A dealer in restaurant equipment leases machines to mid-size restaurants that are short of waiting staff. It wants a human-shaped waiter robot that carries one tray of dishes from the kitchen to a chosen table, speaks, waits and returns. Guests should see a figure, not a trolley.

The dealer lays a magnetic guide strip in the floor and a coded card at each table; the robot must follow these. The dishes travel in the kitchen's own gastronorm pan, which staff lift off without tools and wash. Sauce and soup will be spilt on the robot, and must not reach its electrics. Guests and children walk close by, so any touch at the base must stop it. A stopped robot must be easy to wheel out of the way by hand.

The maker is a small sheet-metal and plastics workshop. It has no glass-fibre laminating, and must recover its tooling over three years' sales.

| Need | Target or limit |
|---|---|
| Volume | 200 a year |
| Works cost | 3,000 euros at most |
| Payload | 15 kg in one EN 631 GN 1/1 pan, 530 x 325 x 55 mm |
| Pan rim above floor | 800 to 1,050 mm |
| Height | 1,400 to 1,800 mm |
| Width, length | 650 mm, 900 mm at most |
| Turning | about-turn within a 1.2 m circle |
| Mass, empty | 65 kg at most |
| Speed | at least 0.7 m/s |
| Running time | 8 hours a charge, from 24 V |
| Floor | indoor, edges to 2 mm, ramps to 1:20 |
| Stability | stands on a 5 degree slope, full or empty |
| Stop on loss of power | within 0.4 m from full speed on the level; holds on the ramp |
| Touch that stops it | 50 N at most, at the base, from any side |

# The design

**What a full tray asks of a narrow figure**

Fifteen kilograms is 147 N. The pan must clear the chest, so its middle lies 314 mm ahead of the body's axis. That makes 46 N m at the shoulders, or about 54 with the pan's and the arms' own weight. I size the drive for the heaviest robot allowed, 65 + 15 = 80 kg. On a 1:20 ramp this needs 39 N, plus about 16 N of rolling resistance at 2 %.

**Turning inside 1.2 m**

A steered front wheel with a fixed rear axle is simple, but the tray reaches far forward. With the axle 175 mm behind the body's axis, the tray's front corner would sweep a 1.4 m circle. Two separately driven wheels turn the robot about their own middle. With them 45 mm ahead of the axis, the corner sweeps 1.0 m.

If those wheels were bolted rigidly beside castors, a dip would lift them off the floor. So four 50 mm swivel castors carry the body, and springs press the drive wheels down. The castors must swing inside the skirt, which puts them only 56 mm (front) and 85 mm (rear) from the midline. The price is modest resistance to tipping. To help, 12.4 kg of batteries lie low on an 8 mm steel base plate.

**Keeping the tyres pressed down**

Each gearmotor and wheel sits on a bent 4 mm steel arm, pivoted 100 mm behind the axle. The spring acts 152 mm from the pivot. At 1.54 N/mm, shortened by 47 mm, it gives 72 N, or 110 N at the tyre; the drive's own weight brings this to about 133 N. The pivot lies 45 mm above the floor, so a braking force of 32 N presses the tyre down with 32 x 45/100 = 14 N more. The wheel can drop 10 mm and rise 3 mm. Bronze bushes run on a stainless sleeve that the pivot bolt clamps.

**Motors and brakes**

A 125 mm wheel at 120 rpm gives 0.785 m/s. The ramp's 55 N needs 55 x 0.0625/2 = 1.7 N m a wheel, against 2.6 rated. Starting at 0.5 m/s² on the ramp takes 3.0 N m, against a 5 N m peak. The bought 57 mm gearmotors are 120 mm long, so both fit on one axis. Their output bearings are rated for 400 N and carry the wheels directly.

Spring-applied brakes hold 2 N m at each wheel, 64 N together at the floor. The loaded robot's 33 N on the ramp is held. A release button on the back lifts the brakes while the drives stay off, so staff can wheel the robot away. Fully dead batteries cannot lift them. The gearmotors therefore need brakes with a hand release, worked from outside; its price and room have to be found.

**The skirt as bumper**

A bumper strip at the front would miss touches from the side and back. Instead the whole lower skirt floats on four rubber mounts, 8 N/mm together. Spring leaves open sealed switches after 2 to 4 mm, depending on the direction, at roughly 18 to 32 N plus the leaf's small force. The skirt can move 16 mm before rubber pads meet the base plate.

At 0.2 m/s the loaded robot holds 1.3 J. By 14 mm the mounts take 0.8 J and the brakes 0.6 J, so the stroke just suffices if the brakes close at once; any delay is left to the rubber pads. The model still allows 0.2 m/s near obstacles. The controller must keep it to 0.15 m/s there: even at 80 kg it then holds 80 x 0.15²/2 = 0.9 J, which the mounts alone take in 15 mm on the level. Down a ramp they need the brakes' help, so loaded runs against a post must prove both. At full speed it holds 21 J, which no skirt this close to the wheels can absorb. Three forward sensors therefore slow the robot near obstacles: one at shin height, one under the tray and one looking over its front edge.

**Carrying the pan past the shells**

Load-bearing plastic arms would creep and let the tray sag. A metal skeleton carries the load: aluminium bearers, 20 mm rods in the forearms, welded cores of 22 x 3 mm steel tube, a 32 mm shoulder bar, and a 40 x 4 mm square aluminium mast. From its upper deck fixing to the shoulder, 54 N m bends the mast by 0.004 rad, under 2 mm at the tray's front. The bar passes through the mast, which a 30 mm tube would not allow.

The pan rests unpierced on two bearers, whose ends stand up inside its rim. It lifts straight off.

**Shells for 200 a year**

Skirt and torso could be injection moulded in halves. Two tools of that size, at perhaps 150,000 euros, would add 250 euros to each of 600 robots, a twelfth of the cost aim. Rotational moulding in PA6 needs cheaper tools and gives hollow shapes without seams; skirt, torso, head and arms are made so, then routed or drilled and painted. It asks for generous corners, drafted recesses and loose fits. At 1 % scatter the 432 mm skirt may be 4 mm off, so none to eight 1 mm shims under each hem lug set the 6 mm seam.

Small caps and the visor are injection moulded. The service door is vacuum-formed, and the speaker ring and sensor wedge are printed in nylon powder. Decks, brackets and the battery tray are laser-cut and, where needed, bent, with no tools of their own. Pillars, sleeves and guides are turned; mast and rods are sawn and drilled.

Spills drip from the torso's edge onto the skirt's top, which falls outward from an upstand reaching 10 mm up inside the torso.

**Power and wiring**

Two 12 V, 22 Ah lead batteries hold 528 Wh; eight hours at an average 50 W use 400. Lithium would be lighter, but costs more, and here weight low down is useful. The emergency stop, four bumper switches, release button and charging relay share one circuit. Opening it drops the motor relay and lets the brakes in, unless the release button is held, while the controller stays alive.

Leads rise through rubber grommets and up the mast in clips. Motor leads have slack for the suspension, and both covers have loops so that they can be stood aside. Motors, wheels, castors, batteries, switchgear, sensors, screen, speaker and pan are bought.

**Building and servicing it**

Castors and pillars go on the base plate first, then the sprung drives, bumper parts and floor sensors. The electronics deck follows with the mast, then the top deck and harness. The skirt is shimmed and screwed on, and the torso lowered over the mast. The arms plug into the shoulder bar and are bolted through the back opening. The head follows, with its own plug-in lead. Batteries slide in through the rear doorway, so they can be changed without lifting a shell. The two covers, the bearers and the pan come last.

**Check against the brief**

- Payload: to be load-tested; with all 15 kg over one arm, 50 N m stresses its steel tube to 66 MPa by calculation. Fatigue at the tube's bolt holes and elbow weld is still to be worked out.
- Pan: met; it lifts off without tools.
- Rim 930 mm and height 1,600 mm: met.
- Width 579 mm and length 775 mm, over the charging socket: met.
- Turning circle 1.0 m: met.
- Mass: estimated at 52 kg; to be weighed.
- Speed 0.785 m/s: met.
- Eight hours at 24 V: to be tested; new batteries suffice for an average of 50 W. Aged to 80 % they hold 422 Wh against 400, less at an eight-hour rate, so their size or replacement age must be settled.
- Ramp: torque met; a steady climb needs a friction of about 0.23 at 80 kg, and starting at 0.5 m/s² about 0.43, so the floor's friction must be measured. At a sharp crest the drive wheels must rise 0.05 x 130 x 243/373, or about 4 mm, but have only 3; the suspension needs more rise. Edges of 2 mm: to be tested.
- Slope of 5 degrees: to be tested; I estimate tipping at 9 degrees loaded; the empty robot's angle has yet to be calculated.
- Power-loss stop: 64 N on 67 kg gives 0.32 m on the level, before rolling resistance helps; it stays within 0.4 m where friction is at least 0.22 and the brakes close within 0.05 s, which adds 0.04 m. That closing time isn't specified yet; the motor's maker must confirm it. The ramp is held. Going down it, the robot must already be slowed to 0.5 m/s.
- Touch: about 35 N by calculation; to be tested all round.
- Following the strip, reading the table cards, speaking, waiting, returning, keeping spills out and wheeling away by hand: to be tested; with dead batteries this last is missed until the brakes have a hand release. Spills running down the skirt can reach the door's main switch and open charging socket; both need splash covers.
- Volume: the processes suit 200 a year.
- Works cost: not costed; parts, labour and tooling, spread over 600 robots, must be added up against 3,000 euros before release. Rotational moulding, untooled sheet parts, lead batteries and a standard pan serve it.

The weak spots are my own trades. A steady push of about 50 N at the shoulder can overturn the robot, so nobody may lean on it. Guests will lean all the same, so the castors must stand further out, under a larger skirt within the 650 x 900 mm allowed. Even wheels at the very edge of that width would let 52 kg, or 510 N, bear only 510 x 0.325/1.18 = 140 N at the shoulder, so the ban on leaning stays. The push it then bears must be worked out and tested, and turning, mass and the power-loss stop checked again. Behind, only the bumper guards it, so it may only creep backward. After backing, a front castor still pointing outward meets the hem after 4 mm of skirt travel, barely past the trip point. The larger hem must clear the castors through the skirt's whole travel.

The model that follows does not yet have the larger base, the hand release, the extra suspension rise, the splash covers or the 0.15 m/s limit. Please hold the robot back until all are in; the first protects your guests.

design.py (build123d, millimetres) builds the pieces and their assembly, and ends with product, the parts list, where each made piece names the folder of its shop programs. Its other words: bodies: what moves as one, the first standing still; joins: how the copies of a body hold; joints: a tree, each at 0 in the pose drawn; stops: copies that meet at the end of a range; followers: pushed along until they touch; rolls: how it runs on the floor; springs: their two ends; cables: drawn only; order: each copy with the way it comes from, and how far; show: about six seconds of the product at work; along: threaded on before the wire is fixed; bends: pressed aside as the other moves; carries: the load of its use; yearly: how many are made in a year; spec: the ratings, loads, sizes and flows of such a product; drives: what moves each axis; tools: tool points with their payload. Part 1 of 3:

FILE: design.py
"""Restaurant waiter robot: a strip-following, two-wheel base under a human-shaped shell that carries one tray. It faces -y."""
import functools
import math

from build123d import *


WALL = 5  # skirt and torso
LIGHT_WALL = 4  # head and arms
RECESS_DRAFT = 30
MELT, MELT_R = 0.65, 1.5  # the melt gathers in the corners inside, and rounds them
HEM_Z = 42
SEAM_Z, SEAM_GAP = 480, 6  # the skirt floats under the torso: it is the bumper
SKIRT_TOP = SEAM_Z - SEAM_GAP
SKIRT_PROFILE = [(258, HEM_Z), (280, 100), (289, 165), (288, 230), (280, 300), (261, 385), (233, SKIRT_TOP)]  # radius, height
HEM_OPEN_R, HEM_LUG_R, HEM_SCREW_R, HEM_TURNS = 252, 24, 242, (-49, 35)  # the lugs lie so many degrees ahead of and behind the flanks
UPSTAND_R, UPSTAND_Z, FALL = 199, 490, 3  # spills drip from the torso's edge onto the skirt's top, which falls outward from an upstand
TRIM = 12  # both shells are moulded so much longer at the seam, and cut to height
SEAM_RING_R, SEAM_RING_T, TORSO_OPEN, FOOT_Z = 214.4, 6, 332, 505  # welded into the torso, the ring stands on the top deck
SEAM_SCREW_R, SEAM_SCREWS, DOWEL_HOLE, INSERT_HOLE, TORSO_SCREWS = 180, 6, 10.5, 6, [(-40, 175), (40, 175)]
TORSO_ROWS = [  # height, half width, depth to the front, depth to the back, fullness
    (465, 237, 237, 237, 2), (525, 215, 215, 215, 2), (585, 197, 189, 189, 2), (645, 182, 167, 167, 2), (705, 169, 147, 147, 2.1),
    (765, 159, 131, 131, 2.2), (840, 153, 119, 117, 2.3), (890, 154, 118, 114, 2.4), (937, 159, 128, 114, 2.5), (993, 167, 134, 116, 2.6),
    (1050, 174, 135, 119, 2.7), (1110, 182, 131, 120, 2.9), (1170, 190, 121, 118, 3), (1210, 189, 109, 111, 3), (1238, 177, 97, 99, 2.8),
    (1256, 148, 87, 88, 2.5), (1268, 114, 78, 78, 2.2), (1277, 78, 66, 66, 2), (1283, 45, 45, 45, 2)]
FLANK_X, CAP_X = 176, 179  # the gap under the shoulder caps takes up the moulding's scatter
FLANK_HOLE = 56  # 12 of play round the shoulder bar, for 6.5 of scatter and 3.5 of swell
NECK_FOOT_Z, NECK_FOOT_R, NECK_Z, NECK_R, NECK_BLEND = 1255, 82, 1320, 68, 6
NECK_HOLE, NECK_BOLT_Z, NECK_PLUG = 106, 1288, 16
NECK_LEAN = math.degrees(math.atan2(NECK_FOOT_R - NECK_R, NECK_Z - NECK_FOOT_Z))
HEAD_R, STUB_R = 140, 52
HEAD_Z = NECK_Z + HEAD_R
HEAD_OPEN, HEAD_SCREW_R, STUB_Z = 68, 42, 1306  # the head's stub slides in the neck, which may stand 8 higher or lower
VISOR_SIDE = [(162, -72), (195, 10), (212, 79)]  # one side of the outline, on the plane that touches the head's front
VISOR_CORNER, VISOR_T, VISOR_GAP, VISOR_PLAY = 34, 3, 0.8, 0.1
VISOR_RIM, VISOR_STEP = 10, 1
FACE_OPEN, SPRUE, SPRUE_ROOT = (170, 76, 20), 5, 2
MAGNET, MAGNET_PITCH, KEEPER = (10, 3), (90, 98), (9, 0.5)  # four magnets hold the visor with 6 N each
EAR_X, EAR_R, EAR_TIP_R, EAR_H, EAR_WALL = 129, 52, 41, 30, 2.5
EAR_PEG = 16
SHOULDER_Z, CAP_R, CAP_L, CAP_END_R, CAP_WALL = 1178, 60, 98, 48, 3
ARM_X, ARM_R, ELBOW_Z, ELBOW_R, HAND_Y = 229, 38, 853, 40, -335
ARM_TOP_Z, ARM_OPEN, ARM_DRAIN, PALM_Y, PALM_Z = 1148, 60, 9.5, -120, 871
ELBOW_PLUG, ELBOW_BOSS, ELBOW_PLUG_TILT = 30, 44, 27.5  # the tray rod goes in here
TRAY_L, TRAY_W, TRAY_H, TRAY_T, TRAY_RIM, TRAY_DRAFT = 530, 325, 55, 0.8, 12, 7  # EN 631 GN 1/1-55
TRAY_Y, TRAY_CORNER, TRAY_LIP, TRAY_LIP_R = -314, 22, 6, 4
TRAY_SCREW_Y, ARM_SCREW_Y, BEARER_T = (-200, -335), -140, 4
TRAY_Z = PALM_Z + BEARER_T
SUNK_HEAD, SINK = 8.96, 9.4  # ISO 10642, M4: the heads lie below the tray
SPEAKER_Y, SPEAKER_Z, RING_R, RING_BORE_R, RING_H, RING_WALL = -120, 984, 67, 43, 13, 2.5
SPEAKER_CUT, SPEAKER_SCREW_R, SPEAKER_FLANGE = 94, 57.6, 0.8  # 102 mm loudspeaker, holes 81.5 apart
GRILLE_R, GRILLE_T, GRILLE_HOLE, GRILLE_PITCH = 52, 0.8, 4, 5.2
WINDOW_Y, WINDOW_Z, WINDOW_TILT, WINDOW, WINDOW_T = -266, 342, 12, (90, 48, 2), 3
WINDOW_HOLE, WINDOW_HOLES = 24, [(x, 0) for x in (-27, 0, 27)]  # two emitters and a receiver behind black acrylic that passes infrared
SONAR_D, SONAR_Y, SONAR_Z, SONAR_TILT = 22, -114.5, 840, 12  # sunk in the waist and aimed down, so that its beam passes under the tray
RANGER, RANGER_TILT = (28, 16, 8), 30  # behind the visor, it looks down over the tray's front edge
WEDGE, WEDGE_AT, WEDGE_SCREWS = (34, 14, 8), (0, 22), 24
COVER, COVER_T, COVER_OPEN, COVER_SCREWS = (200, 226, 16), 2, (162, 192, 12), (178, 204)  # back cover
BACK_Y, BACK_Z = 100, 1097
DOOR, DOOR_T, DOOR_OPEN, DOOR_Z, DOOR_SCREWS = (324, 380, 30), 3, (280, 340, 25), 270, (302, 280)  # the way to batteries, fuses and boards
DOOR_FLAT_Y, DOOR_FLAT_Z = 287, 190  # flat for the main switch and the charging socket
SCREEN_AT, SCREEN_CUT, SCREEN_SCREWS = (0, 42), (127, 75), (137, 85)
RELEASE_AT, START_AT, STOP_AT, SWITCH_AT, SOCKET_AT = (-58, -55), (-18, -55), (42, -55), (0, 6), (0, -30)
SWITCH_TABS, SOCKET_PINS, ANCHOR_AT, ANCHOR_H = 7, 7.6, (0, 38), 21

# ---- Chassis
BASE_Z, BASE_T, BASE_R, WHEEL_SLOT = 100, 8, 247, (40, 112, 4)
BASE_WINDOWS = [(-134, (140, 48, 12)), (5, (170, 110, 20))]  # over the strip sensor and the card reader, which steel would disturb
BASE_TOP = BASE_Z + BASE_T
DECK_R, TOP_R, DECK_T, MID_Z, MID_BACK = 205, 191, 3, 310, 165
MID_TOP, TOP_Z = MID_Z + DECK_T, FOOT_Z - DECK_T
PILLAR_PITCH, PILLAR_AF, PILLAR_STUD, PILLAR_THREAD = (228, 204), 17, 15, 18
CASTOR_D, CASTOR_H, CASTOR_TRAIL, CASTOR_HOLES, CASTOR_PLATE_T = 50, 70, 23, (48, 48), 2
CASTOR_PAIRS = {"front": (56, -198), "rear": (85, 175)}  # as far out as they can swing inside the hem
CASTOR_HOLE, CASTOR_HEAD, CASTOR_SINK, BLOCK_HOLE = 6.4, 13.44, 13.8, 6.6  # ISO 10642, M6: the heads lie below the battery tray
SHEET, HEAVY_SHEET, PLATE = 2, 3, 4
BATTERY, BATTERY_Y, POLE = (77, 181, 167), 160, (25, 80, 160)  # they lie across the robot, as far back as the door allows
BATTERY_Z = BASE_TOP + SHEET
CLAMP_GAP, CLAMP_PAD = 4, (16, 50, 6)  # the pads on top and at the ends are squeezed by a third
CLAMP_SLOT, CLAMP_SLOT_AT = (10, 5.5), 20  # each clamp slides 2.5 either way: batteries from 176 to 186 long fit
CLAMP_SCREWS = (44, BATTERY[1] + 2 * (CLAMP_GAP + CLAMP_SLOT_AT))
SENSOR_Y, SENSOR_Z, SENSOR_H, SENSOR_SCREWS, HANGER_SCREWS = 68, 50, 20, 70, 194  # ahead of and behind the axle
EYE_Y, EYE_Z, EYE_FOOT_Y, EYE_SCREWS = -208, 343, -185, 36  # obstacle sensor
MAST, MAST_WALL, MAST_BOLT = 40, 4, 29
POST, POST_WALL, POST_FROM, POST_TO = 30, 3, 1242, 1492
POST_Y = (MAST - POST) / 2 - MAST_WALL  # its bolt draws it against the mast's back wall
NECK_PLATE_R, NECK_PLATE_T, NECK_SLOT_X = 49, 4, 26.5
MAST_TOP = STUB_Z - NECK_PLATE_T
BAR_D, BAR_BORE, BAR_SOLID_X = 32, 22.25, 36  # drawn bar, h9, drilled from both ends
CORE_D, CORE_WALL, CORE_BEND = 22, 3, 44  # seamless precision tube, EN 10305-1: within 0.08 outside and 0.15 inside
STUB_END_X, ARM_BOLT_X = 40, (52, 70)
ROD_D, ROD_FROM, ROD_TO = 20, -348, 18  # drawn bar, h9
ROD_Z = PALM_Z - LIGHT_WALL - ROD_D / 2
BLOCK_D, BLOCK_H, BLOCK_PIN, BLOCK_BORE = 34, 30, (15.7, 20), 20.05
TRUNK, CLIP_Z, CLIP_SCREW_Y = (31.5, -10), (640, 880), 9
GROMMET, BASE_GROMMETS, LOW_GROMMETS, TOP_GROMMET = 30, [(-56, -85), (56, -85)], [(-56, -40), (56, -40)], (46, -10)
HEAD_PLUG, HEAD_SOCKET, HEAD_SOCKET_Z, HEAD_SOCKET_EAR = (19, 16, 6), (22, 22, 9), 1090, 17  # on the mast, facing the back opening
RAIL_Y, RAIL_L, RAIL_H, RAIL_SCREWS = 115, 190, 7.5, 174  # EN 60715 rail, 35 mm
CHARGE_X, FUSE_X, BREAKER_X, RELAY_X, BLOCK_X = 51, 33, 15, -7, -40
PLUG_X, PLUG_H, TERMINAL_Y, TERMINAL_Z = 69, 18, 31, 44

# ---- Bumper, radially outward from each hem screw
HEM_LEG, HEM_W = -23, 30  # inner face of the bracket's leg, and its width
FLOAT, STOP_PAD, NOTCH_FLARE = 16, (5, HEM_W, 14), 20  # the free way in any direction; then a rubber pad meets the base plate and gives 2 more
SHIM, SHIMS = (18, HEM_W, 1), 4  # none to eight under each lug set the seam's gap, whatever the moulding's height
HEM_FOOT_Z, HEM_FOOT_R = HEM_Z - SHIMS * SHIM[2], 8
MOUNT_AT, MOUNT_D, MOUNT_H, MOUNT_PLATE, MOUNT_STUD, MOUNT_THREAD = -53, 15, 30, 1.5, 10, 5  # 2 N/mm each, sideways
MOUNT_TOP = BASE_TOP + MOUNT_H
MICRO, MICRO_SPACER, MICRO_HOLES = (27.8, 15.9, 10.3), 8, [(-11.1, 5.15), (11.1, -5.15)]  # sealed V3 microswitch
MICRO_COMMON, MICRO_CLOSED = (-4, -12), (4, -12)  # where its leads leave the potting
LEVER_HINGE, LEVER_L, LEVER_TILT, LEVER_SWING, PLUNGER = (-11.5, 8.2), 19, 6.89, 6.8, (6.3, 10.85)
ROLLER_D, ROLLER_RISE = 4.8, 4
LEAF, LEAF_REACH, LEAF_SCREWS = (112, 20, 0.5), 60, 16  # 0.55 N/mm: the leaf opens the switch after 2.2, and bends for the rest of the way
LEAF_Z = BASE_TOP + MICRO_SPACER + MICRO[2] / 2

# ---- Wheel drive: each wheel sits on its gearmotor, on a leading arm, which braking presses down
WHEEL_D, WHEEL_W, WHEEL_BORE = 125, 32, 12
AXLE_Y, AXLE_Z = -45, WHEEL_D / 2  # under the loaded robot's centre of mass
MOTOR_X, MOTOR_D, MOTOR_L, MOTOR_PCD, MOTOR_PILOT, MOTOR_THREAD = 166, 57, 120, 45, 28, 10
COLLAR_D, COLLAR_L, WHEEL_SEAT_D, WHEEL_SEAT_L, SHAFT_THREAD = 17, 8, 11.98, 31.5, 11  # g7 under the wheel
WHEEL_X = MOTOR_X + COLLAR_L
KEY, KEY_DEPTH, KEY_AT = (4, 20), 2.5, 23  # DIN 6885 A
PIVOT_Y, PIVOT_Z, PIVOT_BLOCK, PIVOT_SCREWS = AXLE_Y + 100, 45, (30, 40, 75), 24
SLEEVE_D, SLEEVE_BORE, SLEEVE_L = 11.95, 8.2, 37  # clamped between the arm's cheeks, it leaves the bushes 1 of end play
SWING_FORK = SLEEVE_L + 0.5  # between the cheeks as bent: the sleeve drops in, and the pivot bolt draws the inner cheek onto it
SWING_X = MOTOR_X - SLEEVE_L / 2
SWING_FLOOR, SWING_CHEEK, SWING_TOP, SWING_TAIL = 23, 56, 92, 68
BUSH_OD, BUSH_L, BUSH_FLANGE, BUSH_PRESS = 18, 12, 3, 0.04  # s7 in H7
SPRING_Y, SPRING_D, SPRING_WIRE, SPRING_COILS, SPRING_FREE = AXLE_Y - 52, 26, 2.2, 11.5, 124  # 1.54 N/mm, 72 N as fitted: the tyre presses with 133 N, and with 147 under the brake
SPRING_L = BASE_Z - SWING_FLOOR
GUIDE_D, GUIDE_TIP, GUIDE_LAND, GUIDE_L = 20.6, 16, 3, 25
BUFFER = 6
DROP, RISE = 5.8, 1.7  # degrees: 10 mm down and 3 up at the wheel
LEAD_IN = 0.5
PILLAR_HOLE, PIVOT_HOLE = (8, PILLAR_THREAD, 6.8, 22), (6, 17, 5, 21)  # thread, its depth, drill, its depth
PILLAR_RELIEF = (6.2, 3)

# ---- Boards: size, screw pitch, and where their sockets stand
BOARD_T, STANDOFF = 1.6, 10
BOARD_Z = MID_Z + STANDOFF
MAIN, MAIN_SCREWS, MAIN_PROPS, MAIN_X = (170, 100), (160, 90), [(0, -32), (0, 32)], 128
MAIN_SOCKETS = {"left driver": (-61, 43), "strip": (-39, 43), "bumper": (-23, 43), "power": (-8, 43), "relay": (8, 43), "left brake": (18, 43), "right brake": (28, 43),
                "reader": (39, 43), "right driver": (61, 43), "standby": (78, 28), "charger": (78, 10), "release": (77, -12),
                "sonar": (-66, -43), "obstacle": (-50, -43), "speaker": (-28, -43), "stop": (-10, -42), "start": (10, -43), "screen": (32, -43), "face": (57, -43)}
DRIVER, DRIVER_SCREWS, DRIVER_X, DRIVER_Y = (94, 80), (84, 70), -128, 43
DRIVER_SOCKETS = {"power": (-12, 32), "motor": (-7, -32), "signal": (41, 0)}
FACE, FACE_SCREWS, FACE_REACH, FACE_BRACKET_SCREWS = (150, 64), (132, 44), 68, 36
FACE_SOCKET, RANGER_SOCKET = (NECK_SLOT_X, -22), (-16, -12)

SIDES, HANDS = (-1, 1), ("left", "right")  # as seen from the front
ABOVE, BELOW = (Align.CENTER, Align.CENTER, Align.MIN), (Align.CENTER, Align.CENTER, Align.MAX)
UP, DOWN, FRONT, BACK = (0, 0, 1), (0, 0, -1), (0, -1, 0), (0, 1, 0)
MIDDLE = [(0, 0)]


def hat(web, rise, span, t):
    """Middle line of a top-hat strip whose web lies on z = 0."""
    return [(-span / 2, rise + t / 2), (-web / 2, rise + t / 2), (-web / 2, t / 2), (web / 2, t / 2), (web / 2, rise + t / 2), (span / 2, rise + t / 2)]


# ---- Bent strips: middle line in x and z, thickness, width; inside radius one thickness
BATTERY_TRAY = ([(-80.5, 18), (-80.5, 1), (80.5, 1), (80.5, 18)], SHEET, 252)
BATTERY_CLAMP = ([(-24, BATTERY[2] + CLAMP_GAP + 1.5), (1.5, BATTERY[2] + CLAMP_GAP + 1.5), (1.5, 1.5), (31, 1.5)], HEAVY_SHEET, 60)
SENSOR_HANGER = (hat(160, BASE_Z - SENSOR_Z - SHEET, 212, SHEET), SHEET, 30)
FACE_BRACKET = (hat(90, FACE_REACH, 150, SHEET), SHEET, 60)
HEM_BRACKET = ([(MOUNT_AT - 9, MOUNT_TOP + 2), (HEM_LEG + 2, MOUNT_TOP + 2), (HEM_LEG + 2, HEM_FOOT_Z - 2), (SHIM[0] / 2, HEM_FOOT_Z - 2)], PLATE, HEM_W)
SWING_ARM = ([(MOTOR_X - SWING_FORK - 2, SWING_CHEEK), (MOTOR_X - SWING_FORK - 2, SWING_FLOOR - 2), (MOTOR_X + 2, SWING_FLOOR - 2), (MOTOR_X + 2, SWING_TOP)], PLATE, 240)
TRAY_BEARER = ([(-125, 2), (TRAY_W / 2 - 5, 2), (TRAY_W / 2 - 5, BEARER_T + TRAY_H - 1.5)], BEARER_T, 42)  # its end stands up inside the pan's rim, at a corner
EYE_BRACKET = ([(1, 44), (1, 1), (36, 1)], SHEET, 60)
MAST_BRACKET = ([(1.5, 45), (1.5, 1.5), (45, 1.5)], HEAVY_SHEET, MAST)


# ================================================================ places
def facing(origin, way, across=None):
    """A place whose z points along way; on an upright face its y points up."""
    return Location(Plane(origin, x_dir=across or ((-way[1], way[0], 0) if way[0] or way[1] else (1, 0, 0)), z_dir=way))


def corners(pitch, x=0, y=0):
    return [(x + i * pitch[0] / 2, y + j * pitch[1] / 2) for i in SIDES for j in SIDES]


def around(radius, count=4, start=45):
    return [(radius * math.cos(math.radians(start + 360 * k / count)), radius * math.sin(math.radians(start + 360 * k / count))) for k in range(count)]


def on_axle(side, x):
    return facing((side * x, AXLE_Y, AXLE_Z), (side, 0, 0))


def on_pivot(side, x, way=1):
    return facing((side * (SWING_X + x), PIVOT_Y, PIVOT_Z), (side * way, 0, 0))


def on_skirt(x, z):
    """A place on the skirt's back, square to it."""
    side = Edge.make_spline([Vector(p) for p in SKIRT_PROFILE])
    point = side.find_intersection_points(Axis((0, z, 0), (1, 0, 0)))[0]
    slope, out = side.tangent_at(point), Vector(x, math.sqrt(point.X ** 2 - x ** 2))
    return facing(out + (0, 0, z), tuple(out.normalized() * slope.Y - (0, 0, slope.X)))


def behind_visor(x, z):
    """Where a magnet meets its keeper, whose rim touches the visor's inside."""
    r = math.sqrt((HEAD_R - VISOR_T) ** 2 - (KEEPER[0] / 2) ** 2) - KEEPER[1]
    point = (x, -math.sqrt(r * r - x * x - z * z), z)
    return facing(point, point)


FLIP = Rot(180, 0, 0)
SPEAKER_SEAT = facing((0, SPEAKER_Y, SPEAKER_Z), FRONT)
BACK_SEAT = facing((0, BACK_Y, BACK_Z), BACK)
DOOR_FLAT = facing((0, DOOR_FLAT_Y, DOOR_FLAT_Z), BACK)
WINDOW_SEAT = facing((0, WINDOW_Y, WINDOW_Z), FRONT) * Rot(-WINDOW_TILT, 0, 0)
NECK_SEAT = facing((0, NECK_R + (NECK_Z - NECK_BOLT_Z) * math.tan(math.radians(NECK_LEAN)), NECK_BOLT_Z), BACK) * Rot(-NECK_LEAN, 0, 0)
ELBOW_SEAT = facing((0, -ELBOW_R, ELBOW_R), BACK) * Rot(ELBOW_PLUG_TILT, 0, 0) * Pos(0, 0, ELBOW_R + ARM_R + 2)  # from the elbow's corner
FACE_SEAT = facing((0, POST_Y - POST / 2, HEAD_Z), FRONT)
SONAR_SEAT = facing((0, SONAR_Y, SONAR_Z), FRONT) * Rot(SONAR_TILT, 0, 0)
CASTOR_AT = {f"{end} {hand}": (s * x, y) for end, (x, y) in CASTOR_PAIRS.items() for s, hand in zip(SIDES, HANDS)}
CASTORS = [Location((*p, CASTOR_H), (0, 0, -90)) for p in CASTOR_AT.values()]
CASTOR_BOLTS = [bolt for p in CASTOR_AT.values() for bolt in corners(CASTOR_HOLES, *p)]
BLOCK_SCREWS = corners((2 * SWING_X, PIVOT_SCREWS), 0, PIVOT_Y)
SPRINGS = [(s * SWING_X, SPRING_Y) for s in SIDES]
SPRING_SEATS = [facing((*p, z), way) for z, way in ((SWING_FLOOR, UP), (BASE_Z, DOWN)) for p in SPRINGS]
HEM_SEATS = [Rot(0, 0, 90 - s * (90 - turn)) * Pos(HEM_SCREW_R, 0) for s in SIDES for turn in HEM_TURNS]
HEM_SCREWS = [tuple(seat.position)[:2] for seat in HEM_SEATS]
MOUNTS = [seat * Pos(MOUNT_AT, 0, BASE_TOP) for seat in HEM_SEATS]
LEAVES = [seat * Location((HEM_LEG, 0, LEAF_Z), (0 if x > 0 else 180, 0, 0)) * facing((0, 0, 0), (-1, 0, 0)) for seat, (x, _) in zip(HEM_SEATS, HEM_SCREWS)]  # each points forward
ROLLER = (Location(LEVER_HINGE, LEVER_TILT) * Pos(LEVER_L, ROLLER_RISE)).position
MICROS = [leaf * facing((HEM_W / 2 + LEAF_REACH, 0, LEAF[2] + ROLLER_D / 2), FRONT, (-1, 0, 0)) * Pos(-ROLLER.X, -ROLLER.Y, -MICRO[2] / 2) for leaf in LEAVES]
MICRO_SCREWS = [tuple((place * Pos(p)).position)[:2] for place in MICROS for p in MICRO_HOLES]
BAY = Location((0, BATTERY_Y, BATTERY_Z), (0, 0, 90))
BATTERIES = [BAY * Location((s * BATTERY[0] / 2, 0, 0), (0, 0, 90 - s * 90)) for s in SIDES]
CLAMPS = [Location((s * (BATTERY[1] / 2 + CLAMP_GAP), BATTERY_Y, BATTERY_Z), (0, 0, 90 - s * 90)) for s in SIDES]
CLAMP_BOLTS = corners(CLAMP_SCREWS[::-1], 0, BATTERY_Y)
HANGER_BOLTS = corners((HANGER_SCREWS, 2 * SENSOR_Y), 0, AXLE_Y)
WEDGE_HOLES = [(WEDGE_AT[0] + s * WEDGE_SCREWS / 2, WEDGE_AT[1]) for s in SIDES]
WEDGE_TOP = Location((0, 0, WEDGE[2] + WEDGE[1] / 2 * math.tan(math.radians(RANGER_TILT))), (RANGER_TILT, 0, 0))
HEAD_SOCKET_SEAT = facing((0, MAST / 2, HEAD_SOCKET_Z), BACK) * Pos(-HEAD_SOCKET_EAR, 0)
DOOR_SEATS = [on_skirt(s * DOOR_SCREWS[0] / 2, DOOR_Z + k * DOOR_SCREWS[1] / 2) for s in SIDES for k in (-1, 0, 1)]
KEEPER_SEATS = [behind_visor(*p) for p in corners(MAGNET_PITCH)]
ARM_BOLTS = [s * x for s in SIDES for x in ARM_BOLT_X]
BOARD_POSTS = [(MAIN_X - y, x) for x, y in corners(MAIN_SCREWS) + MAIN_PROPS] + [p for s in SIDES for p in corners(DRIVER_SCREWS, DRIVER_X, s * DRIVER_Y)]
MAST_FEET = [(0, s * (MAST / 2 + MAST_BOLT)) for s in SIDES]
DECK_NUTS = [(s * EYE_SCREWS / 2, EYE_FOOT_Y) for s in SIDES] + [(s * RAIL_SCREWS / 2, RAIL_Y) for s in SIDES]
DECK_TOPS = (MID_TOP, TOP_Z + DECK_T)


# ================================================================ the skin: each form is the outside, or with an inset the room inside
def even(rows, count):
    """Rows at even steps, on curves that pass through the given ones and never overshoot them."""
    steps = [math.dist(a[:2], b[:2]) for a, b in zip(rows, rows[1:])]
    rates = [[(v - u) / h for u, v in zip(a, b)] for a, b, h in zip(rows, rows[1:], steps)]
    slopes = [rates[0], *([2 * p * q / (p + q) if p * q > 0 else 0 for p, q in zip(a, b)] for a, b in zip(rates, rates[1:])), rates[-1]]
    out = []
    for i in range(count):
        s, k = i * sum(steps) / (count - 1), 0
        while k < len(steps) - 1 and s > steps[k]:
            s, k = s - steps[k], k + 1
        t, h = s / steps[k], steps[k]
        out.append([(1 + 2 * t) * (1 - t) ** 2 * a + t * (1 - t) ** 2 * h * p + t * t * (3 - 2 * t) * b + t * t * (t - 1) * h * q
                    for a, b, p, q in zip(rows[k], rows[k + 1], slopes[k], slopes[k + 1])])
    return out


def girth(z, half, front, back, n, count=28):
    """Points round one level section of the torso."""
    unit = [(c / (abs(c) ** n + abs(s) ** n) ** (1 / n), s / (abs(c) ** n + abs(s) ** n) ** (1 / n)) for c, s in around(1, count, 0)]
    return [Vector(half * u, (back + front) / 2 * v + (back - front) / 2 * v * v, z) for u, v in unit]


@functools.cache
def trunk(inset):
    rings, wires = [girth(*row) for row in even(TORSO_ROWS, 44)], []
    for i, ring in enumerate(rings):
        below, above = rings[max(i - 1, 0)], rings[min(i + 1, len(rings) - 1)]
        points = [p - (ring[(k + 1) % len(ring)] - ring[k - 1]).cross(above[k] - below[k]).normalized() * inset for k, p in enumerate(ring)]
        if i in (0, len(rings) - 1):
            points = [Vector(p.X, p.Y, points[0].Z) for p in points]
        section = Edge.make_spline(points, periodic=True, parameters=list(range(len(ring) + 1)))
        flank = section.param_at_point(points[len(ring) // 2])
        wires.append(Wire([section.trim(0, flank), section.trim(flank, 1)]))  # back and front, as the mould parts
    return Solid.make_loft(wires)


def recess(seat, size, inset):
    """A drafted, flat-bottomed recess for a round (radius) or oblong (width, height, corner) fitting."""
    grow = 1 + inset * math.tan(math.radians(45 - RECESS_DRAFT / 2)) + (MELT if inset else 0)
    with BuildPart() as tool:
        with BuildSketch(Plane.XY.offset(-inset)):
            if isinstance(size, tuple):
                RectangleRounded(size[0] + 2 * grow, size[1] + 2 * grow, size[2] + grow)
            else:
                Circle(size + grow)
        extrude(amount=50, taper=-RECESS_DRAFT)
        fillet(tool.edges().group_by(Axis.Z)[0], inset or 1)
    return tool.part.moved(seat)


def sunk(form, inset, *tools):
    """A form less its recesses; inside, the melt rounds the corners that they leave."""
    for tool in tools:
        with BuildPart() as cut:
            add(form)
            add(tool, mode=Mode.SUBTRACT)
            if inset:
                fillet(cut.edges(Select.NEW), MELT_R)
        form = cut.part
    return form


@functools.cache
def skirt_form(inset=0):
    with BuildPart() as form:
        with BuildSketch(Plane.XZ) as half:
            with BuildLine():
                side = Spline(*SKIRT_PROFILE)
                Polyline(side @ 1, (UPSTAND_R, SKIRT_TOP + FALL), (UPSTAND_R, UPSTAND_Z + TRIM), (-20, UPSTAND_Z + TRIM), (-20, HEM_Z), side @ 0)
            make_face()
            fillet(half.vertices().sort_by_distance((UPSTAND_R, SKIRT_TOP + FALL, 0))[0], 2)
            fillet(half.vertices().sort_by_distance((UPSTAND_R, UPSTAND_Z + TRIM, 0))[0], WALL + MELT_R)
            if inset:
                offset(amount=-inset)
            fillet(half.vertices().sort_by(Axis.X)[-2:], MELT_R if inset else WALL)
            with Locations((-50, 0)):
                Rectangle(100, 4 * SEAM_Z, mode=Mode.SUBTRACT)
        revolve(axis=Axis.Z)
    return sunk(form.part, inset, recess(WINDOW_SEAT, WINDOW, inset))


def door_form(grow=0):
    with BuildPart() as form:
        with BuildSketch(Plane.XZ):
            with BuildLine():
                skirt = Spline(*SKIRT_PROFILE, mode=Mode.PRIVATE)
                side = Spline(*[Vector(p) + skirt.tangent_at(p).cross(Vector(UP)) * grow for p in SKIRT_PROFILE])
                Polyline(side @ 1, (0, SKIRT_TOP), (0, HEM_Z), side @ 0)
            make_face()
        revolve(axis=Axis.Z)
        with Locations(DOOR_FLAT * Pos(0, 0, grow)):
            Box(300, 300, 30, align=ABOVE, mode=Mode.SUBTRACT)
    return form.part


@functools.cache
def torso_form(inset=0):
    lean = math.radians(NECK_LEAN)
    with BuildPart() as form:
        add(trunk(inset))
        with Locations((0, 0, SEAM_Z - TRIM + inset)):
            Box(600, 600, 100, align=BELOW, mode=Mode.SUBTRACT)
        fillet(form.edges().sort_by(Axis.Z)[0], inset / 2 or 2)
        with Locations(*[facing((s * (FLANK_X - inset), 0, SHOULDER_Z), (s, 0, 0)) for s in SIDES]):
            Box(300, 300, 50, align=ABOVE, mode=Mode.SUBTRACT)  # flats under the shoulder caps
        with BuildSketch(Plane.XZ) as neck:
            Polygon((0, NECK_FOOT_Z), (NECK_FOOT_R - inset / math.cos(lean), NECK_FOOT_Z),
                    (NECK_R - inset / math.cos(lean) + inset * math.tan(lean), NECK_Z - inset), (0, NECK_Z - inset), align=None)
            fillet(neck.vertices().group_by(Axis.Y)[-1].sort_by(Axis.X)[-1], 10 - inset)
        revolve(axis=Axis.Z)
        fillet(form.edges(Select.NEW), NECK_BLEND + inset)
    return sunk(form.part, inset, recess(SPEAKER_SEAT, RING_R, inset), recess(BACK_SEAT, COVER, inset), recess(SONAR_SEAT, SONAR_D / 2 + 2, inset))


def visor_patch(grow, floor):
    """All that lies within the visor's outline, grown by so much, and outside the ball of radius floor; its walls point at the head's middle."""
    with BuildSketch() as outline:
        with BuildLine():
            right = ThreePointArc(*VISOR_SIDE)
            left = ThreePointArc(*[(-x, z) for x, z in VISOR_SIDE])
            Line(left @ 0, right @ 0)
            Line(left @ 1, right @ 1)
        make_face()
        fillet(outline.vertices(), VISOR_CORNER)
    sections = []
    for share in (0.4, 1.1):
        wire = outline.wire().scale(share)
        sections.append((wire.offset_2d(0.77 * grow) if grow else wire).moved(facing((0, 0.68 * grow - share * HEAD_R, 0), FRONT)))
    with BuildPart() as patch:
        add(Solid.make_loft(sections, ruled=True))
        Sphere(floor, mode=Mode.SUBTRACT)
        if grow > 0:
            fillet(patch.faces().filter_by(GeomType.SPHERE).edges(), grow)
    return patch.part


@functools.cache
def head_form(inset=0):
    with BuildPart() as form:
        with BuildSketch(Plane.XZ) as half:
            Circle(HEAD_R - inset)
            Rectangle(2 * (STUB_R - inset), HEAD_Z - STUB_Z - inset, align=(Align.CENTER, Align.MAX))
            Rectangle(2 * HEAD_R, 4 * HEAD_R, align=(Align.MAX, Align.CENTER), mode=Mode.SUBTRACT)
            foot, throat = half.vertices().filter_by(lambda v: abs(v.X - STUB_R + inset) < 0.01).sort_by(Axis.Y)
            fillet(throat, 1 + inset)
            if not inset:
                fillet(half.vertices().sort_by_distance(foot)[0], LIGHT_WALL)
        revolve(axis=Axis.Z)
        with Locations(*[facing((s * (EAR_X - inset), 0, 0), (s, 0, 0)) for s in SIDES]):
            Box(200, 200, 30, align=ABOVE, mode=Mode.SUBTRACT)  # flats under the ear caps
    return sunk(form.part, inset, visor_patch(inset, HEAD_R - VISOR_T - VISOR_PLAY - inset))


@functools.cache
def arm_form(inset=0):
    """About the corner of the elbow."""
    top, palm = ARM_TOP_Z - ELBOW_Z - inset, PALM_Z - ELBOW_Z - inset
    with BuildPart() as form:
        with BuildLine(Plane.YZ):
            FilletPolyline((0, top), (0, 0), (HAND_Y, 0), radius=ELBOW_R)
        with BuildSketch(Plane((0, 0, top), x_dir=FRONT, z_dir=UP)):
            Circle(ARM_R - inset)
        sweep()
        fillet(form.edges().sort_by(Axis.Z)[-1], 6 - inset)
        with Locations(facing((0, HAND_Y, 0), FRONT, UP)):
            Sphere(ARM_R - inset, arc_size1=0, align=None)  # hand
        with BuildSketch(Plane.YZ):
            Polygon((PALM_Y + inset / 4, palm), (PALM_Y + inset / 4 + 50, palm + 25), (HAND_Y - 50, palm + 25), (HAND_Y - 50, palm), align=None)
        extrude(amount=50, both=True, mode=Mode.SUBTRACT)  # flat for the tray
        add(dome(ELBOW_BOSS / 2 + 6.5, ELBOW_BOSS / 2, 20, 5, inset).moved(ELBOW_SEAT * Location((0, 0, -20), (0, 0, 90))))  # seat of the plug
    return form.part


# ================================================================ shells and outer fittings
def hem_opening(inset=0):
    with BuildSketch() as opening:
        Circle(HEM_OPEN_R - inset)
        with Locations(*[Vector(p).normalized() * HEM_OPEN_R for p in HEM_SCREWS]):
            Circle(HEM_LUG_R + inset, mode=Mode.SUBTRACT)
        fillet(opening.vertices().filter_by(lambda v: abs(v.Y) > 1 and math.hypot(v.X, v.Y) > HEM_OPEN_R - inset - 1), 13)
    return opening.sketch


def make_skirt():
    with BuildPart() as skirt:
        add(skirt_form())
        add(skirt_form(WALL), mode=Mode.SUBTRACT)
        with Locations((0, 0, UPSTAND_Z)):
            Box(600, 600, 2 * TRIM, align=ABOVE, mode=Mode.SUBTRACT)
        extrude(hem_opening().moved(Pos(0, 0, HEM_Z - 1)), amount=2 * WALL, mode=Mode.SUBTRACT)
        with BuildSketch(WINDOW_SEAT), Locations(*WINDOW_HOLES):
            Circle(WINDOW_HOLE / 2)
        extrude(amount=12, both=True, mode=Mode.SUBTRACT)
        with BuildSketch(facing((0, 0, DOOR_Z), BACK)):
            RectangleRounded(*DOOR_OPEN)
        extrude(amount=300, mode=Mode.SUBTRACT)
        with Locations(*DOOR_SEATS):
            Hole(5 / 2, WALL + 1)  # M4 inserts
        with Locations(*[facing((*p, HEM_Z), DOWN) for p in HEM_SCREWS]):
            Hole(6 / 2, WALL + 1)  # M5 inserts
    return skirt.part


def make_torso():
    with BuildPart() as torso:
        add(torso_form())
        add(torso_form(WALL), mode=Mode.SUBTRACT)
        with Locations((0, 0, SEAM_Z)):
            Box(600, 600, 2 * TRIM, align=BELOW, mode=Mode.SUBTRACT)
        with BuildSketch(Plane.XY.offset(NECK_Z)):
            Circle(NECK_HOLE / 2)
        with BuildSketch(NECK_SEAT):
            Circle(NECK_PLUG / 2)
        with BuildSketch(SONAR_SEAT):
            Circle(SONAR_D / 2)
        with BuildSketch(*[facing((s * FLANK_X, 0, SHOULDER_Z), (s, 0, 0)) for s in SIDES]):
            Circle(FLANK_HOLE / 2)
        with BuildSketch(SPEAKER_SEAT):
            Circle(SPEAKER_CUT / 2)
            with PolarLocations(SPEAKER_SCREW_R, 4):
                Circle(5 / 2)  # M4 inserts
        with BuildSketch(BACK_SEAT):
            RectangleRounded(*COVER_OPEN)
            with Locations(*corners(COVER_SCREWS)):
                Circle(5 / 2)  # M4 inserts
        extrude(amount=WALL + 2, both=True, mode=Mode.SUBTRACT)
    return torso.part


def make_seam_ring():
    with BuildPart() as ring:
        Cylinder(SEAM_RING_R, SEAM_RING_T, align=ABOVE)
        Hole(TORSO_OPEN / 2)
        with PolarLocations(SEAM_SCREW_R, SEAM_SCREWS):
            Hole(DOWEL_HOLE / 2)  # the heads of the seam screws dowel it to the deck, with room for the nylon to swell
        with Locations(*TORSO_SCREWS):
            Hole(INSERT_HOLE / 2)  # M5 inserts
    return ring.part


def make_head():
    with BuildPart() as head:
        add(head_form())
        add(head_form(LIGHT_WALL), mode=Mode.SUBTRACT)
        with BuildSketch(Plane.XZ):
            RectangleRounded(*FACE_OPEN)
        extrude(amount=HEAD_R, mode=Mode.SUBTRACT)
        with Locations(facing((0, 0, STUB_Z - HEAD_Z), DOWN)):
            Hole(HEAD_OPEN / 2, LIGHT_WALL + 1)
            with Locations(*around(HEAD_SCREW_R)):
                Hole(5 / 2, LIGHT_WALL + 1)  # M4 inserts
        with Locations(*[facing((s * EAR_X, 0, 0), (s, 0, 0)) for s in SIDES]):
            Hole(EAR_PEG / 2, LIGHT_WALL + 1)
        with Locations(*KEEPER_SEATS):
            Hole(MAGNET[0] / 2 + 0.05, LIGHT_WALL + 1)
    return head.part


def make_arm():
    with BuildPart() as arm:
        add(arm_form())
        add(arm_form(LIGHT_WALL), mode=Mode.SUBTRACT)
        with Locations((0, 0, ARM_TOP_Z - ELBOW_Z)):
            Hole(ARM_OPEN / 2, LIGHT_WALL + 1)
        with Locations(ELBOW_SEAT):
            Hole(ELBOW_PLUG / 2, LIGHT_WALL + 1)
        with Locations(*[(0, y, PALM_Z - ELBOW_Z) for y in (ARM_SCREW_Y, *TRAY_SCREW_Y)]):
            Hole(5.5 / 2, LIGHT_WALL + 1)
        Cylinder(ARM_DRAIN / 2, ARM_R, align=BELOW, mode=Mode.SUBTRACT)  # passes the rod screw and drains the arm
    return arm.part


def visor_field():
    return visor_patch(-VISOR_RIM, HEAD_R - VISOR_STEP)


def make_visor():
    with BuildPart() as visor:
        add(visor_patch(-VISOR_GAP, HEAD_R - VISOR_T))
        Sphere(HEAD_R, mode=Mode.INTERSECT)
        add(visor_field(), mode=Mode.SUBTRACT)  # the field lies sunk inside a rim
        with Locations(facing((0, VISOR_T + SPRUE_ROOT - HEAD_R, 0), BACK)):  # root of the sprue
            Cylinder(SPRUE / 2, SPRUE_ROOT + 1, align=BELOW)
            Cone(0, SPRUE, 0.6 * SPRUE, mode=Mode.SUBTRACT)
    return visor.part


def dome(rim, tip, height, edge, inset):
    """A drafted cup with a rounded end, standing on z = 0."""
    lean = math.atan2(rim - tip, height)
    with BuildPart() as form:
        Cone(rim - inset / math.cos(lean), tip - inset / math.cos(lean) + inset * math.tan(lean), height - inset, align=ABOVE)
        fillet(form.edges().sort_by(Axis.Z)[-1], edge - inset)
    return form.part


def ear_form(inset=0):
    with BuildPart() as form:
        add(dome(EAR_R + 0.5, EAR_TIP_R, EAR_H, 20, inset))
        Cylinder(EAR_R, EAR_H + 1, align=ABOVE, mode=Mode.INTERSECT)  # upright land at the rim, for the gate
    return form.part


def cap_form(inset=0):
    return dome(CAP_R, CAP_R - 2, CAP_L, CAP_END_R, inset)


def make_ear_cap():
    with BuildPart() as ear:
        add(ear_form())
        add(ear_form(EAR_WALL), mode=Mode.SUBTRACT)
        with BuildSketch(Plane.XZ):  # hollow peg that centres it
            r = EAR_PEG / 2
            Polygon((r - 1.5, -LIGHT_WALL), (r - 0.2, -LIGHT_WALL), (r + 0.15, EAR_H - EAR_WALL), (r - 1.85, EAR_H - EAR_WALL), align=None)
        revolve(axis=Axis.Z)
    return ear.part


def make_shoulder_cap():
    at, r = ARM_X - CAP_X, ARM_R + 0.4
    with BuildPart() as cap:
        add(cap_form())
        add(cap_form(CAP_WALL), mode=Mode.SUBTRACT)
        with BuildSketch(Plane.XZ.offset(SHOULDER_Z - ARM_TOP_Z - 2)):  # slides over the arm from the side
            with BuildLine():
                Polyline((-r, at), (-r - 1, -1), (r + 1, -1), (r, at))
                ThreePointArc((r, at), (0, at + r), (-r, at))
            make_face()
        extrude(amount=CAP_R, mode=Mode.SUBTRACT)
    return cap.part


def make_speaker_ring():
    under = RING_H - RING_WALL
    with BuildPart() as ring:
        with BuildSketch(Plane.XZ) as half:
            Polygon((RING_R - RING_WALL, 0), (RING_R, 0), (RING_R - 0.5, RING_H), (RING_BORE_R + 1.5, RING_H), (RING_BORE_R, under), (RING_R - RING_WALL - 0.4, under), align=None)
            fillet(half.vertices().sort_by_distance((RING_R, RING_H, 0))[0], 4)
            fillet(half.vertices().sort_by_distance((RING_R - RING_WALL - 0.4, under, 0))[0], 1.5)
        revolve(axis=Axis.Z)
        with PolarLocations(SPEAKER_SCREW_R, 4):
            Cylinder(4.2, under, align=ABOVE)
            Hole(4.5 / 2)
    return ring.part


def make_speaker_grille():
    rise = GRILLE_PITCH * math.sin(math.radians(60))
    spots = [(GRILLE_PITCH * (i + j % 2 / 2), rise * j) for j in range(-9, 10) for i in range(-9, 10)]
    with BuildPart() as grille:
        with BuildSketch():
            Circle(GRILLE_R)
            with Locations(*[p for p in spots if math.hypot(*p) < RING_BORE_R - GRILLE_HOLE / 2]):
                Circle(GRILLE_HOLE / 2, mode=Mode.SUBTRACT)
        extrude(amount=GRILLE_T)
    return grille.part


def make_sensor_window():
    with BuildPart() as window:
        with BuildSketch():
            RectangleRounded(*WINDOW)
        extrude(amount=WINDOW_T)
    return window.part


def make_tray_bearer():
    with BuildPart() as bearer:
        add(strip(*TRAY_BEARER))
        fillet(bearer.edges().filter_by(Axis.Z).group_by(Axis.X)[0], 18)
        fillet(bearer.edges().filter_by(Axis.X).group_by(Axis.Z)[-1], 2)
        with Locations(*[(y - TRAY_Y, 0, BEARER_T) for y in TRAY_SCREW_Y]):
            CounterSinkHole(4.5 / 2, SINK / 2, None, 90)
    return bearer.part


def make_back_cover():
    with BuildPart() as back:
        with BuildSketch():
            RectangleRounded(*COVER)
            with Locations(SCREEN_AT):
                Rectangle(*SCREEN_CUT, mode=Mode.SUBTRACT)
        extrude(amount=COVER_T)
        with Locations(*corners(COVER_SCREWS)):
            Hole(4.5 / 2)
        with Locations(*corners(SCREEN_SCREWS, *SCREEN_AT)):
            Hole(3.4 / 2)
        with Locations(RELEASE_AT, START_AT, STOP_AT):
            Hole(22.3 / 2)  # IEC 60947-5-1, 22 mm
    return back.part


def make_service_door():
    with BuildPart() as door:
        with BuildSketch(facing((0, 0, DOOR_Z), BACK)):
            RectangleRounded(*DOOR)
        extrude(amount=300)
        add(door_form(DOOR_T), mode=Mode.INTERSECT)
        add(door_form(), mode=Mode.SUBTRACT)
        with Locations(*DOOR_SEATS):
            Hole(5 / 2, DOOR_T + 1)
        for at, d in ((SWITCH_AT, 23), (SOCKET_AT, 16.2)):  # round rocker switch; GX16 socket
            with Locations(DOOR_FLAT * Pos(at)):
                Hole(d / 2, DOOR_T + 1)
    return door.part


# ================================================================ frame
def hem_notch():
    """The way of a hem bracket's pad, in any direction; the sides flare, so that steel never meets steel."""
    face, flare = HEM_LEG - STOP_PAD[0], 60 * math.tan(math.radians(NOTCH_FLARE))
    with BuildSketch() as notch:
        Polygon((face, HEM_W / 2), (face, -HEM_W / 2), (face + 60, -HEM_W / 2 - flare), (face + 60, HEM_W / 2 + flare), align=None)
        offset(amount=FLOAT)
    return notch.sketch


def make_base_plate():
    notch = hem_notch()
    with BuildPart() as base:
        with BuildSketch() as plan:
            Circle(BASE_R)
            with Locations(*HEM_SEATS):
                add(notch, mode=Mode.SUBTRACT)
            fillet(plan.vertices().filter_by(lambda v: abs(v.Y) > 1 and math.hypot(v.X, v.Y) > BASE_R - 1), 4)
            with Locations((0, AXLE_Y)), GridLocations(2 * WHEEL_X + WHEEL_W, 0, 2, 1):
                RectangleRounded(*WHEEL_SLOT, mode=Mode.SUBTRACT)
            for y, size in BASE_WINDOWS:
                with Locations((0, y)):
                    RectangleRounded(*size, mode=Mode.SUBTRACT)
        extrude(amount=BASE_T)
        with Locations(*BASE_GROMMETS):
            Hole(GROMMET / 2)
        with Locations(*corners(PILLAR_PITCH)):
            Hole(8.5 / 2)
        with Locations(*[(*p, BASE_T) for p in CASTOR_BOLTS]):
            CounterSinkHole(CASTOR_HOLE / 2, CASTOR_SINK / 2, None, 90)
        with Locations(*BLOCK_SCREWS):
            Hole(BLOCK_HOLE / 2)
        with Locations(*HANGER_BOLTS, *CLAMP_BOLTS, *SPRINGS):
            Hole(5 / 2)  # M5
        with Locations(*[seat * Pos(MOUNT_AT, 0) for seat in HEM_SEATS]):
            Hole(4 / 2)  # M4
        with Locations(*MICRO_SCREWS):
            Hole(3 / 2)  # M3
    return base.part


def deck(radius, grommets):
    with BuildPart() as plate:
        Cylinder(radius, DECK_T, align=ABOVE)
        with Locations(*corners(PILLAR_PITCH), *MAST_FEET):
            Hole(8.5 / 2)
        with Locations(*grommets):
            Hole(GROMMET / 2)
    return plate.part


def make_middle_deck():
    with BuildPart() as middle:
        add(deck(DECK_R, LOW_GROMMETS))
        split(bisect_by=Plane.XZ.offset(-MID_BACK))  # room for the battery leads, and for a driver to the torso screws
        with Locations(*BOARD_POSTS):
            Hole(4.2 / 2)  # M3 clinch standoffs
        with Locations(*DECK_NUTS):
            Hole(5.4 / 2)  # M4 clinch nuts
    return middle.part


def make_top_deck():
    with BuildPart() as top:
        add(deck(TOP_R, [TOP_GROMMET]))
        Box(MAST + 1, MAST + 1, 10, mode=Mode.SUBTRACT)
        with Locations(*around(SEAM_SCREW_R, SEAM_SCREWS, 0)):
            Hole(6.4 / 2)  # M5 clinch nuts
        with Locations(*TORSO_SCREWS):
            Hole(5.5 / 2)
    return top.part


def strip(line, t, width):
    with BuildPart() as bent:
        with BuildLine(Plane.XZ):
            FilletPolyline(*line, radius=1.5 * t)
        (x0, z0), (x1, z1) = line[:2]
        with BuildSketch(Plane((x0, 0, z0), x_dir=BACK, z_dir=(x1 - x0, 0, z1 - z0))):
            Rectangle(width, t)
        sweep()
    return bent.part


def make_battery_tray():
    with BuildPart() as tray:
        add(strip(*BATTERY_TRAY))
        with BuildSketch(), Locations(*corners((BATTERY_CLAMP[2] + 80, BATTERY[1] + 80))):  # leaves a tongue under each clamp
            RectangleRounded(80, 80, 4)
        extrude(amount=20, mode=Mode.SUBTRACT)
        with Locations(*corners(CLAMP_SCREWS)):
            Hole(5.5 / 2)
    return tray.part


def make_battery_clamp():
    with BuildPart() as clamp:
        add(strip(*BATTERY_CLAMP))
        with BuildSketch(), Locations((CLAMP_SLOT_AT, 0)), GridLocations(0, CLAMP_SCREWS[0], 1, 2):
            SlotOverall(*CLAMP_SLOT)
        extrude(amount=HEAVY_SHEET, mode=Mode.SUBTRACT)
    return clamp.part


def make_sensor_hanger():
    with BuildPart() as hanger:
        add(strip(*SENSOR_HANGER))
        with GridLocations(HANGER_SCREWS, 0, 2, 1):
            Hole(5.5 / 2)
        with GridLocations(SENSOR_SCREWS, 0, 2, 1):
            Hole(4.5 / 2)
    return hanger.part


def make_hem_bracket():
    with BuildPart() as bracket:
        add(strip(*HEM_BRACKET))
        ends = bracket.edges().filter_by(Axis.Z).group_by(Axis.X)
        fillet(ends[0] + ends[-1], HEM_FOOT_R)
        with Locations((MOUNT_AT, 0, MOUNT_TOP)):
            Hole(4.5 / 2)
        with Locations((0, 0, HEM_FOOT_Z)):
            Hole(6 / 2)
        with Locations(facing((HEM_LEG, 0, LEAF_Z), (-1, 0, 0))), GridLocations(LEAF_SCREWS, 0, 2, 1):
            Hole(3 / 2)  # M3
    return bracket.part


def make_hem_shim():
    with BuildPart() as shim:
        with BuildSketch() as plan:
            Rectangle(*SHIM[:2])
            fillet(plan.vertices().group_by(Axis.X)[-1], HEM_FOOT_R)
            with Locations((-SHIM[0] / 2, 0)):
                SlotCenterToCenter(SHIM[0], 5.5, mode=Mode.SUBTRACT)  # it slides in round the slackened screw
        extrude(amount=SHIM[2])
    return shim.part


def make_striker_leaf():
    with BuildPart() as leaf:
        with BuildSketch(), Locations(((LEAF[0] - HEM_W) / 2, 0)):
            RectangleRounded(*LEAF[:2], 3)
        extrude(amount=LEAF[2])
        with GridLocations(LEAF_SCREWS, 0, 2, 1):
            Hole(3.4 / 2)
    return leaf.part


def make_obstacle_bracket():
    with BuildPart() as bracket:
        add(strip(*EYE_BRACKET))
        with Locations((EYE_FOOT_Y - EYE_Y, 0, SHEET)), GridLocations(0, EYE_SCREWS, 1, 2):
            Hole(4.5 / 2, 5)
        with Locations(facing((SHEET, 0, EYE_Z - MID_TOP), (1, 0, 0))), GridLocations(EYE_SCREWS, 0, 2, 1):
            Hole(4.5 / 2, 5)
    return bracket.part


def make_mast_bracket():
    with BuildPart() as bracket:
        add(strip(*MAST_BRACKET))
        with Locations(Pos(MAST_BOLT, 0, HEAVY_SHEET), facing((HEAVY_SHEET, 0, MAST_BOLT), (1, 0, 0))):
            Hole(8.5 / 2, 5)
    return bracket.part

def make_face_bracket():
    with BuildPart() as bracket:
        add(strip(*FACE_BRACKET))
        with GridLocations(0, FACE_BRACKET_SCREWS, 1, 2):
            Hole(3.4 / 2)
        with Locations(*corners(FACE_SCREWS)):
            Hole(4.2 / 2)  # M3 clinch standoffs
    return bracket.part


def make_sensor_wedge():
    with BuildPart() as wedge:
        Box(*WEDGE[:2], 3 * WEDGE[2], align=ABOVE)
        fillet(wedge.edges().filter_by(Axis.Z), 2)
        split(bisect_by=Plane(WEDGE_TOP), keep=Keep.BOTTOM)
        with GridLocations(WEDGE_SCREWS, 0, 2, 1):
            Hole(4 / 2, 6)  # M3 inserts
    return wedge.part


def make_mast():
    with BuildPart() as mast:
        with BuildSketch():
            Rectangle(MAST, MAST)
            Rectangle(MAST - 2 * MAST_WALL, MAST - 2 * MAST_WALL, mode=Mode.SUBTRACT)
        extrude(amount=MAST_TOP - MID_TOP)
        with Locations(*[facing((0, 0, z + MAST_BOLT - MID_TOP), BACK) for z in DECK_TOPS]):
            Hole(8.5 / 2)
        with Locations(facing((0, 0, SHOULDER_Z - MID_TOP), (1, 0, 0))):
            Hole(BAR_D / 2 + 0.05)
        with Locations(facing((0, 0, SHOULDER_Z - MID_TOP), BACK)):
            Hole(8.2 / 2)
        with Locations(facing((0, MAST / 2, NECK_BOLT_Z - MID_TOP), BACK)):
            Hole(6.6 / 2, MAST_WALL + 1)
        with Locations(*[facing((MAST / 2, CLIP_SCREW_Y, z - MID_TOP), (1, 0, 0)) for z in CLIP_Z], facing((0, MAST / 2, HEAD_SOCKET_Z - MID_TOP), BACK)):
            Hole(4 / 2, MAST_WALL + 1)  # M4
    return mast.part


def make_neck_post():
    with BuildPart() as post:
        with BuildSketch():
            Rectangle(POST, POST)
            Rectangle(POST - 2 * POST_WALL, POST - 2 * POST_WALL, mode=Mode.SUBTRACT)
        extrude(amount=POST_TO - POST_FROM)
        with Locations(facing((0, POST / 2, NECK_BOLT_Z - POST_FROM), BACK)):
            Hole(8.7 / 2, POST_WALL + 1)  # M6 clinch nut, set over a horn
        with Locations(facing((0, -POST / 2, HEAD_Z - POST_FROM), FRONT)), GridLocations(0, FACE_BRACKET_SCREWS, 1, 2):
            Hole(3 / 2, POST_WALL + 1)  # M3
    return post.part


def make_neck_plate():
    with BuildPart() as plate:
        with BuildSketch():
            Circle(NECK_PLATE_R)
            with Locations((0, POST_Y)):
                Rectangle(POST + 0.4, POST + 0.4, mode=Mode.SUBTRACT)
            with Locations((NECK_SLOT_X, 0)):
                SlotOverall(24, 10, rotation=90, mode=Mode.SUBTRACT)  # passes the face lead's plug
        extrude(amount=NECK_PLATE_T)
        with Locations(*around(HEAD_SCREW_R)):
            Hole(4.5 / 2)
    return plate.part


def make_shoulder_bar():
    with BuildPart() as bar:
        with BuildSketch():
            Polygon((0, 0), (BAR_SOLID_X - 0.3 * BAR_BORE, 0), (BAR_SOLID_X, BAR_BORE / 2), (CAP_X - 1, BAR_BORE / 2), (CAP_X, BAR_BORE / 2 + 1),
                    (CAP_X, BAR_D / 2 - 1), (CAP_X - 1, BAR_D / 2), (0, BAR_D / 2), align=None)
            mirror(about=Plane.YZ)
        revolve(axis=Axis.X)
        with Locations(facing((0, 0, 0), BACK)):
            Hole(8 / 2)  # M8
        with Locations(*[facing((x, 0, 0), BACK) for x in ARM_BOLTS]):
            Hole(6.2 / 2)
    return bar.part


def make_arm_core():
    """About the corner of the shoulder; the stub points to -x."""
    with BuildPart() as core:
        with BuildLine(Plane.XZ):
            FilletPolyline((STUB_END_X - ARM_X, 0), (0, 0), (0, ROD_Z + BLOCK_H / 2 - SHOULDER_Z), radius=CORE_BEND)
        with BuildSketch(Plane.YZ.offset(STUB_END_X - ARM_X)):
            Circle(CORE_D / 2)
            Circle(CORE_D / 2 - CORE_WALL, mode=Mode.SUBTRACT)
        sweep()
        chamfer([core.faces().sort_by(axis)[0].outer_wire().edge() for axis in (Axis.X, Axis.Z)], LEAD_IN)
        with Locations(*[facing((x - ARM_X, 0, 0), BACK) for x in ARM_BOLT_X]):
            Hole(6 / 2)  # M6 through both walls: the bolts draw the stub against its socket
    return core.part


def make_shoulder_plate():
    with BuildPart() as plate:
        Cylinder(CAP_R - CAP_WALL - 0.15, HEAVY_SHEET, align=ABOVE)
        Hole(CORE_D / 2 + 0.2)
        with PolarLocations(35, 6):
            Hole(12)
    return plate.part


def make_elbow_block():
    with BuildPart() as block:
        Cylinder(BLOCK_D / 2, BLOCK_H)
        chamfer(block.edges().sort_by(Axis.Z)[0], 4)
        with Locations((0, 0, BLOCK_H / 2)):
            Cylinder(BLOCK_PIN[0] / 2, BLOCK_PIN[1], align=ABOVE)
        chamfer(block.edges().sort_by(Axis.Z)[-1], 1)
        with Locations(facing((0, 0, 0), BACK)):
            Hole(BLOCK_BORE / 2)
        Cylinder(5.5 / 2, BLOCK_H, align=BELOW, mode=Mode.SUBTRACT)
    return block.part


def make_tray_rod():
    with BuildPart() as rod:
        with Locations(facing((0, ROD_FROM, 0), BACK)):
            Cylinder(ROD_D / 2, ROD_TO - ROD_FROM, align=ABOVE)
        chamfer(rod.edges().sort_by(Axis.Y)[0], 1)
        with Locations(*[(0, y, 0) for y in (0, ARM_SCREW_Y)]):
            Hole(5 / 2)  # M5
        with Locations(*[(0, y, 0) for y in TRAY_SCREW_Y]):
            Hole(4 / 2)  # M4
    return rod.part


def blind_thread(d, depth, drill, drilled):
    """A tapped blind hole below z = 0, with the rest of its drilled hole and the drill's point."""
    with BuildPart() as hole:
        with BuildSketch(Plane.XZ):
            Polygon((0, 0), (0, -drilled - 0.3 * drill), (drill / 2, -drilled), (drill / 2, -depth), (d / 2, -depth), (d / 2, 0), align=None)
        revolve(axis=Axis.Z)
    return hole.part


def pillar(length, stud):
    hole = blind_thread(*PILLAR_HOLE)
    with BuildPart() as post:
        with BuildSketch():
            RegularPolygon(PILLAR_AF / 2, 6, major_radius=False)
        extrude(amount=length)
        add(hole.moved(Pos(0, 0, length)), mode=Mode.SUBTRACT)
        if stud:
            Cylinder(PILLAR_RELIEF[0] / 2, stud, align=BELOW)
            with Locations((0, 0, -PILLAR_RELIEF[1])):
                Cylinder(8 / 2, stud - PILLAR_RELIEF[1], align=BELOW)  # M8
            chamfer(post.edges().sort_by(Axis.Z)[0], 1)
        else:
            add(hole.moved(FLIP), mode=Mode.SUBTRACT)
    return post.part


def make_lower_pillar():
    return pillar(MID_Z - BASE_TOP, 0)


def make_upper_pillar():
    return pillar(TOP_Z - MID_TOP, PILLAR_STUD)


# ================================================================ suspension
def make_right_swing_arm():
    heel, nose = (PIVOT_Y + s * PIVOT_BLOCK[1] / 2 for s in SIDES)
    with BuildPart() as arm:
        add(strip(*SWING_ARM))
        with BuildSketch(Plane.YZ) as side:
            Polygon((AXLE_Y - SWING_TAIL, 0), (nose, 0), (nose, SWING_CHEEK), (AXLE_Y + SWING_TAIL, SWING_CHEEK),
                    (AXLE_Y + 22, SWING_TOP), (AXLE_Y - 22, SWING_TOP), (AXLE_Y - SWING_TAIL, SWING_CHEEK), align=None)
            fillet(side.vertices(), 6)
        extrude(amount=WHEEL_X, mode=Mode.INTERSECT)
        with BuildSketch(), Locations((MOTOR_X - SWING_FORK + 1.5 * PLATE, heel)):  # the inner cheek ends ahead of the pivot
            RectangleRounded(20, 200, PLATE / 2, align=(Align.MAX, Align.MAX))
        extrude(amount=BASE_Z, mode=Mode.SUBTRACT)
        with Locations(on_pivot(1, 0)):
            Hole(8.3 / 2)
        with Locations(on_axle(1, MOTOR_X)):
            Hole(MOTOR_PILOT / 2 + 0.15)
            with Locations(*around(MOTOR_PCD / 2)):
                Hole(5.5 / 2)
        with Locations((SWING_X, SPRING_Y, SWING_FLOOR)):
            Hole(5 / 2)  # M5
    return arm.part


def make_left_swing_arm():
    with BuildPart() as arm:
        add(make_right_swing_arm())
        mirror(about=Plane.YZ, mode=Mode.REPLACE)
    return arm.part


def make_pivot_block():
    """It hangs from z = 0. The arm's floor meets its lower rear edge at full drop."""
    hole = blind_thread(*PIVOT_HOLE)
    with BuildPart() as block:
        Box(*PIVOT_BLOCK, align=BELOW)
        with Locations(*[facing((s * PIVOT_BLOCK[0] / 2, 0, PIVOT_Z - BASE_Z), (s, 0, 0)) for s in SIDES]):
            CounterSinkHole(BUSH_OD / 2, BUSH_OD / 2 + LEAD_IN, None, 90)  # H7, two bushes
        with GridLocations(0, PIVOT_SCREWS, 1, 2):
            add(hole, mode=Mode.SUBTRACT)
    return block.part


def tube(outer, bore, length):
    with BuildPart() as ring:
        Cylinder(outer / 2, length, align=ABOVE)
        Hole(bore / 2)
    return ring.part


def make_pivot_sleeve():
    with BuildPart() as sleeve:
        Cylinder(SLEEVE_D / 2, SLEEVE_L, align=ABOVE)
        chamfer(sleeve.edges().sort_by(Axis.Z)[-1], 0.3)
        Hole(SLEEVE_BORE / 2)
    return sleeve.part


def make_spring_guide():
    with BuildPart() as guide:
        Cylinder(GUIDE_D / 2, GUIDE_LAND, align=ABOVE)
        with Locations((0, 0, GUIDE_LAND)):
            Cone(GUIDE_D / 2, GUIDE_TIP / 2, GUIDE_L - GUIDE_LAND, align=ABOVE)
        Hole(5.5 / 2)
    return guide.part


def make_spring():
    return tube(SPRING_D, SPRING_D - 2 * SPRING_WIRE, SPRING_L)
